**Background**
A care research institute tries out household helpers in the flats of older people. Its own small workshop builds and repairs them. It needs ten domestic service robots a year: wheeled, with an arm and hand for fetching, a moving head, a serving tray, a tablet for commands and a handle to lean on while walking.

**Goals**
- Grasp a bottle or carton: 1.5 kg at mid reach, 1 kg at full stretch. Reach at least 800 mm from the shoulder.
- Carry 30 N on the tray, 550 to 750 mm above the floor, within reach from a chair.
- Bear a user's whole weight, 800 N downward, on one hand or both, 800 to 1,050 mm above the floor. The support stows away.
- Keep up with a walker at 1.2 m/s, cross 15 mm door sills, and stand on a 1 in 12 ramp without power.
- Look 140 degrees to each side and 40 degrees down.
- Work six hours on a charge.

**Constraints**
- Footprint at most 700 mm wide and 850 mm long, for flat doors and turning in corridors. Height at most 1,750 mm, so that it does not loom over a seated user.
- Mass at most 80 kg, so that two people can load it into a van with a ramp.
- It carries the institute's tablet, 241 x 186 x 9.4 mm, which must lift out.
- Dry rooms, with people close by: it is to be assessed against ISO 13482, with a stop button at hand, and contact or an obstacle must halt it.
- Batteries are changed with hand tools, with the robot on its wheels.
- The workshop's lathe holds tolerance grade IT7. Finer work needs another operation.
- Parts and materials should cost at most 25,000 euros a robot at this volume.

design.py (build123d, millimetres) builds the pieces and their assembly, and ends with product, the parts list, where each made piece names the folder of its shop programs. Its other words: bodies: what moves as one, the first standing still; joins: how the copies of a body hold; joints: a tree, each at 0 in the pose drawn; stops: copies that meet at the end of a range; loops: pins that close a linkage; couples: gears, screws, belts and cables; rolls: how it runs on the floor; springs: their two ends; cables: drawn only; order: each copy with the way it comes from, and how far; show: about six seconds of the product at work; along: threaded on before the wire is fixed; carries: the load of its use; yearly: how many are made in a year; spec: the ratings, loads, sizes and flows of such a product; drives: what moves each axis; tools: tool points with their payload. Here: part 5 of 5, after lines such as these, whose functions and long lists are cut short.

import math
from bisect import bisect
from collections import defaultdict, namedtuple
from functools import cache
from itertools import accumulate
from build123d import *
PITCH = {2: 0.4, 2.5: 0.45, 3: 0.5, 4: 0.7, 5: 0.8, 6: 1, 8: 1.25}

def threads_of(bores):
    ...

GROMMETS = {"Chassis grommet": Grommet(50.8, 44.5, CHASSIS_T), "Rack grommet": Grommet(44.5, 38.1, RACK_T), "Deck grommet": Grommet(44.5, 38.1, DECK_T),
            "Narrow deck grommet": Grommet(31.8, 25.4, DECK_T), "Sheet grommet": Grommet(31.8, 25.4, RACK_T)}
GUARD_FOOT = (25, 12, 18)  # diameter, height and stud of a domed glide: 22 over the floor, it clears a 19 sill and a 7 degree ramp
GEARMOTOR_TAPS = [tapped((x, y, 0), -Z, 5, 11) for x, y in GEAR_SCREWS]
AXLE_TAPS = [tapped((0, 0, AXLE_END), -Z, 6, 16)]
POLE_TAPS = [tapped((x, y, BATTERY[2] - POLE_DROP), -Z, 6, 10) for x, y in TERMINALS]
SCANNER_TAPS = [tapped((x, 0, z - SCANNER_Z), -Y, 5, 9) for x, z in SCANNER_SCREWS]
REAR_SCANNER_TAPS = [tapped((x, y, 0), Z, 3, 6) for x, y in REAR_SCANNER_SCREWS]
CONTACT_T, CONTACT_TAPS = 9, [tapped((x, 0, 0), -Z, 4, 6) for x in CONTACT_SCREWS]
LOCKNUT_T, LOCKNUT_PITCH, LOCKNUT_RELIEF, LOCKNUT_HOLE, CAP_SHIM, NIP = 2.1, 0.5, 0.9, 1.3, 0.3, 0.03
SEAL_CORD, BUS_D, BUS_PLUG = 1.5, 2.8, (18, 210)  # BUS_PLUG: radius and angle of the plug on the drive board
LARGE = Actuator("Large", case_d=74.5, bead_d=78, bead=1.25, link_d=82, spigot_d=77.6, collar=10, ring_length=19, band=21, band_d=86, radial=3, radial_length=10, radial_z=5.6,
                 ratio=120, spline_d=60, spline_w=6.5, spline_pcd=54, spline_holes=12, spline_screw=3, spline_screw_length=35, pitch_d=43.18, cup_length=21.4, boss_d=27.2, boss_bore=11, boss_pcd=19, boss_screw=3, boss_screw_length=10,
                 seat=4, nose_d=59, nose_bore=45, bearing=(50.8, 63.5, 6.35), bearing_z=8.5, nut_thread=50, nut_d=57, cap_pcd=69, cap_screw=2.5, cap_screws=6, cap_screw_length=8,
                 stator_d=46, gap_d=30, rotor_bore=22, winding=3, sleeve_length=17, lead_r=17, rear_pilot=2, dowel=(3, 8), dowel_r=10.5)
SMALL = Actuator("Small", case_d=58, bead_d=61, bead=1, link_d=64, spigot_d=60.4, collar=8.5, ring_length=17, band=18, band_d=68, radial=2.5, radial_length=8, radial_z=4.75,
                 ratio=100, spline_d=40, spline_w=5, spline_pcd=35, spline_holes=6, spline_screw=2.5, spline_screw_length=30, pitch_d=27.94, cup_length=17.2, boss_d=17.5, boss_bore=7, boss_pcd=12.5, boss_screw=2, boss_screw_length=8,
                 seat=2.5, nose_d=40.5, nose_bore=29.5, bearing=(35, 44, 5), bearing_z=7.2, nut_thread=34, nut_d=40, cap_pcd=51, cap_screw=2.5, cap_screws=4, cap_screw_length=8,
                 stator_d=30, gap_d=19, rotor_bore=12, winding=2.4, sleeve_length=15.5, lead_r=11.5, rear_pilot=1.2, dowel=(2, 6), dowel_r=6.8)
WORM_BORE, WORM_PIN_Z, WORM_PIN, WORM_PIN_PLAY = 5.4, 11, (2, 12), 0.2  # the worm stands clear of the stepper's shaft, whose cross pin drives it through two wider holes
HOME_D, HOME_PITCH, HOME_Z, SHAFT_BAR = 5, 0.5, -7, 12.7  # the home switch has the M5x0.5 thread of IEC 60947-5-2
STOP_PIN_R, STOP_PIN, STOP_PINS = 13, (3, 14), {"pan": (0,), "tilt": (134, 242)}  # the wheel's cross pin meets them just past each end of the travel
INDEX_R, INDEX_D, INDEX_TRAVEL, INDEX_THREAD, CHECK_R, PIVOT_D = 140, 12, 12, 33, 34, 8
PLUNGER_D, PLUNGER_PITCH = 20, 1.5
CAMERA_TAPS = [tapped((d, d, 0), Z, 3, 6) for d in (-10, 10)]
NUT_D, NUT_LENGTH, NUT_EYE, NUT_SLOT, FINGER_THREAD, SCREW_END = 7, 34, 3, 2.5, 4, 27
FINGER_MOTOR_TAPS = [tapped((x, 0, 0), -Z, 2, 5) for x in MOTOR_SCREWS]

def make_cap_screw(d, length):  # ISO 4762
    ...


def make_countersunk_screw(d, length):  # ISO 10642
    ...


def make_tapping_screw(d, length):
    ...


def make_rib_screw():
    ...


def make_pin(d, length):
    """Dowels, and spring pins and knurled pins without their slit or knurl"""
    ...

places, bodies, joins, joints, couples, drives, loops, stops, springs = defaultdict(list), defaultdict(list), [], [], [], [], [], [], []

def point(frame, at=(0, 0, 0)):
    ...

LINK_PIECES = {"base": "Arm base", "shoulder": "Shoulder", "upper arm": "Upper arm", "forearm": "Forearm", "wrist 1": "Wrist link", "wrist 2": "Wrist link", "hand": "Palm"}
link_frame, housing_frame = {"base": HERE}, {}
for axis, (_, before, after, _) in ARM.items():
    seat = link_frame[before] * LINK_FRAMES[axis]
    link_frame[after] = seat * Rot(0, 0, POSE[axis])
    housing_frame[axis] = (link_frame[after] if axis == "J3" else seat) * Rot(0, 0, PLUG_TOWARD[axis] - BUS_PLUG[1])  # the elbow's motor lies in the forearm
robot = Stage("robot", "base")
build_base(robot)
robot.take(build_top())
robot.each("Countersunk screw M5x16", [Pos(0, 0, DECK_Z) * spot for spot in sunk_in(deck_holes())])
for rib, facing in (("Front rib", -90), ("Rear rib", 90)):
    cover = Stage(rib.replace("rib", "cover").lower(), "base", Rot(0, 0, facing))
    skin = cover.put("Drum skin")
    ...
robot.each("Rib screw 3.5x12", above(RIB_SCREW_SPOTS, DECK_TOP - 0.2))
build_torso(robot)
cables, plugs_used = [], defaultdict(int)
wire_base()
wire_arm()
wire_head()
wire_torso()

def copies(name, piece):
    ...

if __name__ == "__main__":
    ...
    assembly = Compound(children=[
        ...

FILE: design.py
        *copies("Cap screw M3x40", make_cap_screw(3, 40)),  # Cap screw M3x40
        *copies("Cap screw M3x8", make_cap_screw(3, 8)),  # Cap screw M3x8
        *copies("Cap screw M4x50", make_cap_screw(4, 50)),  # Cap screw M4x50
        *copies("Cap screw M4x16", make_cap_screw(4, 16)),  # Cap screw M4x16
        *copies("Cap screw M5x10", make_cap_screw(5, 10)),  # Cap screw M5x10
        *copies("Cap screw M5x16", make_cap_screw(5, 16)),  # Cap screw M5x16
        *copies("Cap screw M6x10", make_cap_screw(6, 10)),  # Cap screw M6x10
        *copies("Cap screw M6x16", make_cap_screw(6, 16)),  # Cap screw M6x16
        *copies("Cap screw M6x20", make_cap_screw(6, 20)),  # Cap screw M6x20
        *copies("Cap screw M6x25", make_cap_screw(6, 25)),  # Cap screw M6x25
        *copies("Cap screw M8x35", make_cap_screw(8, 35)),  # Cap screw M8x35
        *copies("Countersunk screw M2.5x8", make_countersunk_screw(2.5, 8)),  # Countersunk screw M2.5x8
        *copies("Countersunk screw M3x10", make_countersunk_screw(3, 10)),  # Countersunk screw M3x10
        *copies("Countersunk screw M4x25", make_countersunk_screw(4, 25)),  # Countersunk screw M4x25
        *copies("Countersunk screw M5x16", make_countersunk_screw(5, 16)),  # Countersunk screw M5x16
        *copies("Countersunk screw M6x20", make_countersunk_screw(6, 20)),  # Countersunk screw M6x20
        *copies("Countersunk screw M8x25", make_countersunk_screw(8, 25)),  # Countersunk screw M8x25
        *copies("Knurled pin 2x20", make_pin(2, 20)),  # Knurled pin 2x20
        *copies("Knurled pin 3x24", make_pin(3, 24)),  # Knurled pin 3x24
        *copies("Knurled pin 3x26", make_pin(3, 26)),  # Knurled pin 3x26
        *copies("Pin 2x6", make_pin(2, 6)),  # Pin 2x6
        *copies("Pin 2x12", make_pin(*WORM_PIN)),  # Pin 2x12
        *copies("Pin 3x8", make_pin(3, 8)),  # Pin 3x8
        *copies("Pin 3x14", make_pin(*STOP_PIN)),  # Pin 3x14
        *copies("Pin 8x50", make_pin(8, 50)),  # Pin 8x50
        *copies("Rib screw 3.5x12", make_rib_screw()),  # Rib screw 3.5x12
        *copies("Spring pin 3x20", make_pin(3, 20)),  # Spring pin 3x20
        *copies("Spring pin 3x24", make_pin(3, 24)),  # Spring pin 3x24
        *copies("Spring pin 3x35", make_pin(3, 35)),  # Spring pin 3x35
        *copies("Spring pin 3x40", make_pin(3, 40)),  # Spring pin 3x40
        *copies("Tapping screw 2.2x6.5", make_tapping_screw(2.2, 6.5)),  # Tapping screw 2.2x6.5
        *copies("Tapping screw 2.2x9.5", make_tapping_screw(2.2, 9.5)),  # Tapping screw 2.2x9.5
        *copies("Tapping screw 3.5x13", make_tapping_screw(3.5, 13)),  # Tapping screw 3.5x13
    ])


# ---------------------------------------------------------------- the product

ALLOY, SHEET, STEEL, SHAFT_STEEL = "aluminium 6061-T6", "aluminium 5052-H32", "stainless steel 303", "alloy steel 42CrMo4"
METAL, BLACK_METAL = "aluminium", "#1a1a1c anodised"
BAND_BLUE, PALE, CHEST_GREY, CARBON, FINGER_GREY = "#1d3f98 plastic", "#d9dde8 plastic", "#c6c7cd plastic", "#121212 paint", "#d8d8d4 plastic"


def made(material, finish, **words):
    return {"material": material, "finish": finish, **words}


def bought(name, material, finish, grams, **words):
    return {"bought": name, "material": material, "finish": finish, "grams": grams, **words}


def thread(male, d, pitch, start, end):
    return [{"male": male, "d": d, "pitch": pitch, "from": [0, 0, start], "to": [0, 0, end]}]


def actuator_pieces(s, reducer, motor, output_bearing, grams):
    pieces = {"housing": made(ALLOY, METAL, threads=thread(True, s.nut_thread, LOCKNUT_PITCH, s.nose_end, s.bearing_end)),
              "bearing nut": made(STEEL, "stainless steel", threads=thread(False, s.nut_thread, LOCKNUT_PITCH, 0, LOCKNUT_T))}
    pieces |= {name: made(ALLOY, METAL) for name in ("output ring", "output cap", "front shield", "rear shield", "stator sleeve", "link ring")}
    pieces |= {"clamp hub": made(STEEL, "stainless steel"), "rotor shaft": made(STEEL, "stainless steel"), "centre tube": made("stainless steel 304", "stainless steel"),
               "joint band": made("PA12", "#b6bbc6 plastic", flexible=True), "cable bush": made("rubber NBR", "black rubber"), "seal": {"bought": f"ORING {s.nose_d - 0.25:g}x{SEAL_CORD}"},
               "circular spline": bought(reducer, "cast iron", "grey steel", grams[0]), "flexspline": bought(reducer, "alloy steel", "bright steel", grams[1]),
               "wave generator": bought(reducer, "bearing steel", "bright steel", grams[2]), "stator": bought(motor, "laminated silicon steel, copper", "copper", grams[3]),
               "rotor": bought(motor, "steel ring with neodymium magnets", "nickel", grams[4]), "output bearing inner ring": bought(output_bearing, "bearing steel", "bright steel", grams[5]),
               "output bearing outer ring": bought(output_bearing, "bearing steel", "bright steel", grams[6]),
               "cap shim": bought(f"laminated shim ring {s.cap_recess:g} x {s.bearing[1] - 0.2:g} x 0.5, peels in layers of 0.025", "stainless steel", "stainless steel", round(s.bearing[1] / 85, 1))}
    return {f"{s.name} {name}": piece for name, piece in pieces.items()}


GEARMOTOR = "brushless planetary gear motor 56, 24 V 150 W, 23 to 1, 150 rpm, 8 N m, 16 peak at 15 A, with spring-applied brake 0.25 N m 24 V 6 W, encoder and keyed wheel shaft"
CASTOR = "swivel castor 100 high, polyurethane wheel 75 x 25, four holes at 61.5 x 51.5, 75 kg"
SAFETY_SCANNER = "safety laser scanner, 270 degrees, 24 V 8 W"
STOP = "emergency stop button 22 mm, 34 mm head, twist release, 2 NC"
STEPPER_MOTOR = "stepper motor NEMA 17 x 34, 0.28 N m, 1.3 A, through-bolted, shaft with a 2 mm cross hole"
FINGER_MOTOR = "gear motor 16, 24 V 4 W, 600 rpm, with encoder and M4 lead screw shaft"
SLIP_RING = "pancake slip ring, 24 V, two tracks of 8 A and two for signals"
PLUNGER = "index plunger M20x1.5, pin 12, travel 12, 1800 N, no rest position"
GUARD = "domed nylon glide with stud 25 x 12, M6 x 18, 100 kg"
STRAP = "lashing strap 25 x 1000 with cam buckle, 2.5 kN"
SWITCH = "main switch, latching push button 19 mm, 24 V 10 A"
pieces = {
    "Floor plate": made(SHEET, METAL), "Chassis plate": made(ALLOY, METAL), **{name: made(ALLOY, "#85868a paint") for name in ("Deck", "Deck web", "Deck cross web")},
    "Motor bracket": made(ALLOY, METAL), "Chassis post": made(ALLOY, METAL), "Castor spacer": made(ALLOY, METAL), "Mast foot plate": made(ALLOY, METAL),
    "Drum post": made("aluminium 6063-T6", METAL), "Mast post": made("aluminium 6063-T6", METAL), "Pillar": made(ALLOY, METAL), "Rack": made(SHEET, "#26272a paint"),
    "Sonar strip": made(SHEET, METAL), "Battery mat": made("rubber", "black rubber"), "Battery kerb": made(ALLOY, METAL), "Power board": made("FR4", "green"),
    "Front band": made("ABS", BAND_BLUE), "Rear band": made("ABS", BAND_BLUE), "Tail cover": made("ABS", PALE), "Drum skin": made("ABS", PALE), "Seam strip": made("ABS", PALE),
    "Front rib": made("ABS", PALE), "Rear rib": made("ABS", PALE),
    "Front panel": made("ABS", CHEST_GREY), "Rear panel": made("ABS", PALE), "Facing pad": made("ABS", CHEST_GREY), "Tie": made("acrylic", "#1c49a8 plastic"),
    "Sleeve plate": made("acrylic", "#0c0c0c plastic"), "Shoulder cover": made("ABS", "#1c49a8 plastic"), "Tray": made("ABS", "#3f6cc4 plastic"), "Tray mat": made("foam", "#38383a rubber"), "Tray underlay": made("foam", "#38383a rubber"),
    "Tablet shelf": made(SHEET, "#4a4c50 paint"), "Wedge frame": made(ALLOY, METAL), "Tablet cradle": made("PA12", "#101010 plastic"), "Speaker box": made("PA12", "#101010 plastic"),
    "Neck plate": made(ALLOY, METAL), "Pan case": made(ALLOY, BLACK_METAL), "Tilt case": made(ALLOY, BLACK_METAL), "Gear cover": made(ALLOY, BLACK_METAL), "Tilt bracket": made(ALLOY, BLACK_METAL),
    "Pan shaft": made(SHAFT_STEEL, "blackened steel"), "Tilt shaft": made(SHAFT_STEEL, "blackened steel"), "Worm": made(STEEL, "stainless steel"), "Worm wheel": made("phosphor bronze", "bronze"),
    "Home vane": made("stainless steel 304", "stainless steel"), "Head frame": made(SHEET, METAL), "Face shell": made("PA12", "#b9babf paint"), "Rear shell": made("PA12", "#b9babf paint"), "Ear": made("PA12", "#d6d9e2 paint"),
    "Eye ring": made("PA12", "#c8c9cd plastic"), "Eye lens": made("acrylic", "#0a0a0c plastic"), "Eye board": made("FR4", "black"),
    **{name: made(ALLOY, METAL) for name in ("Handle back plate", "Handle sector", "Handle hub", "Handle stem", "Handle tube", "Handle bar", "Plunger boss")},
    "Arm foot": made(ALLOY, BLACK_METAL), **{name: made(ALLOY if link == "base" else "PA12", CARBON) for link, name in LINK_PIECES.items()}, "Arm spar": made(ALLOY, METAL),
    "Drive board": made("FR4", "green"), "Hand board": made("FR4", "green"),
    "Finger base": made("PA12", FINGER_GREY), "Finger segment": made("PA12", FINGER_GREY), "Finger tip": made("PA12", FINGER_GREY), "Finger nail": made("rubber", "black rubber"),
    "Finger pad": made("rubber NBR", "#55524e rubber"), "Finger rod": made("stainless steel 304", "stainless steel"), "Finger nut": made("brass C360", "brass"),
    **actuator_pieces(LARGE, "strain wave reducer, size 17 cup set with hubless wave generator and dowel holes, 120 to 1, 24 N m",
                      "frameless torque motor 46 x 8, 24 V, 0.18 N m, 0.52 peak at 2.5 A, Hall sensors and thermistor",
                      "thin section bearing 50.8 x 63.5 x 6.35, four-point, 4 kN", (75, 30, 40, 72, 19, 17, 28)),
    **actuator_pieces(SMALL, "strain wave reducer, size 11 cup set with hubless wave generator and dowel holes, 100 to 1, 5 N m",
                      "frameless torque motor 30 x 8, 24 V, 0.06 N m, 0.18 peak at 1 A, Hall sensors and thermistor",
                      "thin section bearing 35 x 44 x 5, four-point, 1.9 kN", (25, 10, 14, 28, 9, 6, 9)),
    **{f"Rotor bearing {ring} ring": bought("ball bearing MR148, 8 x 14 x 4", "bearing steel", "bright steel", grams) for ring, grams in (("inner", 0.8), ("outer", 1.4))},
    **{f"{name} bearing {ring} ring": {"bought": f"BEARING {size}"} for name, size in (("Neck", 6800), ("Worm", 688)) for ring in ("inner", "outer")},
    "Worm shim": bought("shim ring DIN 988, 14 x 20 x 0.5", "steel", "bright steel", 0.6),
    **{name: bought(f"rubber grommet for a {g.hole:g} mm hole, {g.hole:g} x {g.bore:g}, {g.panel:.1f} mm panel", "rubber", "black rubber", round(g.hole * (g.panel + 8) / 80), flexible=True) for name, g in GROMMETS.items()},
    "Cable boot": bought("rubber sleeve grommet for a 24 mm hole, bore 16, 5 mm panel", "rubber", "black rubber", 4, flexible=True),
    "Cable tie": bought("cable tie 3.6 x 140, nylon, 180 N", "pa66", "black plastic", 0.7, flexible=True),
    "Tie pad": bought("mated pair of self-adhesive hook and loop coins, 30 x 6", "pa66", "black plastic", 2),
    "Guard foot": bought(GUARD, "pa66", "black plastic", 4), "Guard foot stud": bought(GUARD, "zinc steel", "zinc steel", 9.9, threads=thread(True, 6, 1, 0, GUARD_FOOT[2])),
    "Code disc": bought("reflective encoder code disc 19 x 8 on its hub, 625 lines", "aluminium", METAL, 0.8), "Output magnet": bought("ring magnet 9 x 5 x 3, diametral", "neodymium", "nickel", 1),
    "Rotor shim": bought("bearing shim ring 12 x 13.9, picked from 0.3 to 0.7 in steps of 0.05", "steel", "bright steel", 0.15),
    "Bus coupler": bought("in-line plug and socket, latching, 6 poles, 5 A each", "PA6", "black plastic", 2),
    "Slip ring brushes": bought(SLIP_RING, "plastic, gold wire", "black plastic", 1), "Slip ring disc": bought(SLIP_RING, "glass-epoxy, gold tracks", "gold", 1),
    "Board spacer": bought("spacer sleeve 4 x 2.2 x 3.5", "brass", "brass", 0.2), "Power board spacer": bought("spacer sleeve 6 x 3.2 x 8", "aluminium", METAL, 0.5),
    "Arm controller": bought("arm controller module, DSP with USB, RS-485 and a halt input, 24 V 5 W", "electronics", "green", 90),
    "Arm socket": bought("circular panel socket 12 mm with keyed plug, 4 poles, 12 A", "brass, plastic", "nickel", 12),
    "Arm data socket": bought("circular panel socket 8 mm with keyed plug, 4 poles, screened, for USB", "brass, plastic", "nickel", 7),
    "Finger motor": bought(FINGER_MOTOR, "steel", "bright steel", 30, threads=threads_of(FINGER_MOTOR_TAPS)),
    "Finger lead screw": bought(FINGER_MOTOR, "stainless steel", "bright steel", 3, threads=thread(True, FINGER_THREAD, PITCH[FINGER_THREAD], 2, SCREW_END)),
    "Finger spring": bought("torsion spring 0.5 x 4.9, 4 coils, 60 degrees of preload", "spring steel", "bright steel", 0.2, flexible=True),
    "Wheel gearmotor": bought(GEARMOTOR, "steel", "black", 1650, threads=threads_of(GEARMOTOR_TAPS)), "Wheel gearmotor shaft": bought(GEARMOTOR, "steel", "bright steel", 110, threads=threads_of(AXLE_TAPS)),
    "Drive wheel": bought("drive wheel 180 x 40, solid rubber on aluminium, bore 14 with keyway", "rubber", "grey rubber", 750), "Axle washer": bought("washer 6.4 x 24 x 2", "steel", "zinc steel", 6.5),
    "Castor plate": bought(CASTOR, "zinc steel", "zinc steel", 153), "Castor fork": bought(CASTOR, "zinc steel", "zinc steel", 194), "Castor wheel": bought(CASTOR, "rubber", "grey", 87),
    "Bumper": bought("safety edge, closed ring 620 x 742, two-wire contact strip with 8.2 kOhm end resistor", "rubber EPDM", "#232427 rubber", 980),
    "Battery": bought("sealed lead battery 12 V 40 Ah, 197 x 165 x 170", "lead, ABS", "dark grey plastic", 12300, threads=threads_of(POLE_TAPS)),
    "Terminal fuse": bought("battery terminal fuse, 58 V 50 A, breaks 2 kA, hole 8.5", "ceramic, copper", "#b3201c plastic", 14),
    "Fuse bush": bought("insulating shoulder bush for an M6 screw, 6.2 x 8.2 x 10.5, flange 16 x 4", "PPS-GF40", "black plastic", 2),
    **{f"Battery lug {size}": bought(f"insulated ring terminal {size} for 6 mm2, 48 A, crimped", "tinned copper", "tin", grams) for size, grams in (("M6", 2.1), ("M8", 2.4))},
    "Plus cover": bought("insulating boot for a battery terminal fuse", "rubber", "#b3201c rubber", 7), "Minus cover": bought("insulating boot for a 16 mm battery pole", "rubber", "black rubber", 4),
    "Battery strap": bought(STRAP, "polyester webbing", "black fabric", 28, flexible=True), "Battery strap buckle": bought(STRAP, "zinc", "zinc steel", 38),
    "Battery plug": bought("battery plug and socket, two poles, keyed and touch-proof, 50 A", "PC", "#b3201c plastic", 60),
    "Edge evaluator": bought("safety edge evaluator for an 8.2 kOhm strip, two safety outputs, 10 ms, 24 V 1 W", "PA6", "#e0b914 plastic", 60),
    "Charge controller": bought("charge controller with dock relay, reverse blocking and gauge on CAN, 24 V 10 A", "aluminium", BLACK_METAL, 110),
    "Sonar": bought("ultrasonic range sensor 16 mm, 40 kHz, 5 V, on a bus", "aluminium", METAL, 4),
    "Safety scanner": bought(SAFETY_SCANNER, "aluminium", "#f2d713 paint", 1050, threads=threads_of(SCANNER_TAPS)), "Safety scanner hood": bought(SAFETY_SCANNER, "PC", "black plastic", 150),
    "Rear scanner": bought("laser scanner, 240 degrees, 4 m, 5 V 2.5 W", "PC", "black plastic", 160, threads=threads_of(REAR_SCANNER_TAPS)),
    "Computer": bought("fanless computer with CAN, USB, IEEE 1394, digital inputs and WLAN, 24 V 45 W", "aluminium", "dark grey paint", 1300),
    "Wheel controller": bought("two-channel brushless motor controller with CAN, a halt input and two brake outputs, 24 V 2 x 20 A", "aluminium", BLACK_METAL, 220),
    "Converter": bought("DC converter 24 V to 12 V 3 A and 5 V 5 A", "aluminium", METAL, 130), "Safety relay": bought("safety relay, three two-channel inputs, four instant outputs and one delayed, 24 V 2 W", "PA6", "#e0b914 plastic", 150),
    "Contactor": bought("DC contactor, two poles, 40 A, coil 24 V 3 W", "PA6", "black plastic", 110), "Gyroscope": bought("rate gyroscope module with CAN, 5 V", "aluminium", BLACK_METAL, 20),
    "Neck controller": bought("two-axis stepper controller with serial link and a halt input, 24 V 2 x 1.5 A", "aluminium", BLACK_METAL, 110),
    "Fuse block": bought("three-way fuse block with return stud, 32 V, fuses 40 A, 15 A and 10 A", "PA6", "black plastic", 55), "Sonar hub": bought("sonar interface with CAN, four buses, 5 V 1 W", "ABS", "grey plastic", 25),
    "Charge contacts": bought("docking contact block, two poles, 24 V 10 A", "PA6, brass", "black plastic", 70, threads=threads_of(CONTACT_TAPS)),
    "Main switch": bought(SWITCH, "stainless steel", "stainless steel", 25, threads=thread(True, 19, 1, -0.5, -14)),
    "Main switch nut": bought(SWITCH, "brass", "nickel", 4, threads=thread(False, 19, 1, 0, 3)),
    "Stop button": bought(STOP, "PA6", "#f0cf2a plastic", 14, threads=thread(True, 22, 1.5, -0.5, -20)), "Stop button head": bought(STOP, "PA6", "#d81e18 plastic", 9),
    "Stop button nut": bought(STOP, "PA6", "grey plastic", 4, threads=thread(False, 22, 1.5, 0, 6)), "Stop button contacts": bought(STOP, "PA6", "grey plastic", 28),
    "Tablet": bought("tablet 9.7 inch with its own battery", "aluminium, glass", "#141414 paint", 590), "Tablet screen": bought("tablet 9.7 inch with its own battery", "glass", "#7d8590 paint", 60),
    "Speaker": bought("speaker 40 mm, 8 ohm 2 W, aluminium cone", "steel, aluminium", METAL, 35), "Floor camera": bought("USB camera on a stalk, 5 V 1 W", "ABS", "black plastic", 45),
    "Camera": bought("IEEE 1394 camera 29 x 29 with lens, 12 V 2 W", "aluminium", "black paint", 85, threads=threads_of(CAMERA_TAPS)),
    "Depth sensor": bought("colour and depth sensor bar, USB, 5 V 2.5 W", "ABS", "#111111 plastic", 170),
    "Stepper": bought(STEPPER_MOTOR, "steel", "#2a2a2c paint", 212), "Stepper shaft": bought(STEPPER_MOTOR, "steel", "bright steel", 8),
    "Home switch": bought("inductive switch M5x0.5, flush, range 1.5, 24 V", "brass", "nickel", 3, threads=thread(True, HOME_D, HOME_PITCH, 0, -11)),
    "Handle grip": bought("foam grip 31 x 100 for a 22.2 tube", "foam", "black rubber", 15), "Handle bush": bought("flanged sintered bush 8 x 12 x 8, flange 16 x 2", "sintered bronze", "bronze", 4.5),
    "Tube plug": bought("ribbed end plug for a 38.1 square tube", "PE", "black plastic", 7),
    "Index plunger": bought(PLUNGER, "zinc steel", "zinc steel", 66, threads=thread(True, PLUNGER_D, PLUNGER_PITCH, -1, -INDEX_THREAD)), "Index plunger pin": bought(PLUNGER, "steel pin with a pa6 knob", "black", 66),
    "Slot nut M6": bought("T-slot nut for profile, slot 8, M6", "mild steel", "zinc steel", 13, threads=thread(False, 6, 1, 1.2, -6.1)),
    "Slot nut M4": bought("T-slot nut for profile, slot 5, M4", "mild steel", "zinc steel", 2.4, threads=thread(False, 4, 0.7, 0.4, -3.6)),
    "Panel sleeve": bought("spacer sleeve 9 x 6.2 x 5", "aluminium", METAL, 0.5), "Nut M3": {"bought": "ISO4032 M3"}, "Washer M6": {"bought": "ISO7089 M6"}, "Washer M4": {"bought": "ISO7089 M4"},
    "Washer M8": {"bought": "ISO7089 M8"}, "Rib screw 3.5x12": {"bought": "WOOD 3.5x12"}, "Band screw M4x10": {"bought": "ISO7380 M4x10", "finish": "blackened steel"},
}
STANDARDS = {"Cap screw": "ISO4762", "Button screw": "ISO7380", "Countersunk screw": "ISO10642", "Tapping screw": "TAPPING", "Pin": "ISO2338"}
for name in places:
    kind, _, size = name.rpartition(" ")
    if kind in STANDARDS:
        pieces[name] = {"bought": f"{STANDARDS[kind]} {size}"}
    elif kind == "Knurled pin":
        d, length = map(float, size.split("x"))
        pieces[name] = bought(f"hinge pin {size} with a knurled end", "hardened steel", "zinc steel", round(0.0079 * math.pi / 4 * d**2 * length, 1))
    elif kind == "Spring pin":
        pieces[name] = bought(f"spring pin ISO 8752 {size}", "spring steel", "blackened steel", 0.8)
    elif "bought" not in pieces[name]:
        pieces[name]["folder"] = name.lower().replace(" ", "_")

FINGERS = [f"finger {k}" for k in (1, 2, 3)]
fingers = lambda angle: {name: angle for name in FINGERS}
product = {
    "name": "Domestic service robot",
    "yearly": 10,
    "pieces": pieces,
    "bodies": dict(bodies),
    "joins": joins,
    "joints": joints,
    "couples": couples,
    "loops": loops,
    "stops": stops,
    "springs": springs,
    "drives": drives,
    # each drive board reads its winding's thermistor, and the controller draws the arm in at 70 C.
    "tools": [{"on": "Palm-1", "at": point(link_frame["hand"], (0, 0, 169)), "payload_kg": 1.5}],
    "rolls": {"along": [0, -1, 0], "wheels": [["left wheel", "Drive wheel-1"], ["right wheel", "Drive wheel-2"], ["castor wheel", "Castor wheel-1"], ["right castor wheel", "Castor wheel-2"]]},

    # Battery rail: two 12 V blocks, each with a 50 A fuse on its plus pole and a lead to its own plug; a link between the two sockets puts them in series. 24 V, 35 A peak, to the fuse block:
    #   40 A and 6 mm2 to the contactor, 15 A and 2.5 mm2 to the power board, 10 A to the charge controller, whose relay keeps the charge contacts dead until it senses the dock's voltage.
    # Logic rail: main switch, power board, 24 V 5 A: computer 2 A, converter 2 A, safety scanner 0.4 A, safety relay with the contactor's coil and the edge evaluator 0.3 A.
    #   On the power board, battery, main switch, contactor, logic outlets, neck and arm each have another family of plug; the four logic outlets are alike in voltage and polarity.
    # 12 V 3 A and 5 V 5 A: converter, passed on by the computer's ports to both cameras (IEEE 1394), depth sensor, floor camera, rear scanner, each eye board (USB), gyroscope, sonar hub (CAN).
    # Drive rail: contactor, 24 V. Pole 1: wheel controller, which draws 2 x 10 A at most (15 A in a winding, at low speed), one 6 mm cable to each gearmotor and its encoder, one lead to each brake (0.25 A).
    #   Pole 2, by the power board: neck controller (3 A fuse), one lead to each stepper (1.3 A) and home switch; arm socket (7.5 A fuse), beside the arm's USB socket.
    # Arm: its controller puts 24 V and RS-485 on one bus cable (two 0.5 mm2 PTFE cores and a twisted pair), through six drive boards (motor, Hall sensors, thermistor, both encoders)
    #   and their slip rings, to the hand board (3 x 0.4 A), with two wires to each finger motor and a lead to its encoder. Large motors take 2.5 A at peak and small ones 1 A;
    #   the controller holds the sum to 7 A (shoulder and elbow at peak, and 2 A more), under the fuse; cable, plugs and slip rings bear 8 A. There is no fan.
    # Stop circuit: the bumper's evaluator, which watches the strip's end resistor, the safety scanner and the stop button (two channels each) open the safety relay's instant outputs, which are wired to the halt inputs of wheel controller,
    #   neck controller and arm (the second pair in its supply plug), and to the computer. All axes halt at once and hold under power.
    # Under the scan plane only the bumper guards, so the base goes faster than 0.1 m/s only over floor that depth sensor and floor camera see free for its stopping way, with both scanners' fields clear.
    #   From 0.1 m/s it stops in 10 of the bumper's 20 mm: 3 to close the strip, 4 in the 40 ms of evaluator, relay and controller, and 3 of braking.
    # The harness is laced and tied to the posts; only the tie that takes a pull on the neck's loop is drawn
    # Speakers: the computer's amplifier, 2 x 2 W. The tablet runs on its own battery and WLAN.
    "cables": cables,
    "order": robot.steps,
    "carries": [{"on": ["Tray mat-1"], "newtons": 30}],
    "show": [
        {"move": {"roll": 400, "pan": -35, "tilt": 22, **fingers(-45)}, "seconds": 1.3},
        {"move": {"J1": -55, "J2": -45, "J3": 55, "J4": 50, "J5": -40, "J6": 70}, "seconds": 1.6},
        {"move": {**fingers(-12), **{f"{name} tip": 20 for name in FINGERS}}, "seconds": 0.6},
        {"move": {"J1": 28, "J2": -25, "J3": -8, "J4": -25, "J5": 20, "J6": 0, "pan": 0, "tilt": 35}, "seconds": 1.7},
        {"move": {**fingers(-40), **{f"{name} tip": 0 for name in FINGERS}, "tilt": -8, "pan": 20}, "seconds": 0.8},
    ],
    "spec": {"grams": 60000, "size": [620, None, 1569], "volts": 24, "watts": 120, "run_hours": 6, "loads": [{"joint": "handle", "newtons": 800}]},
}
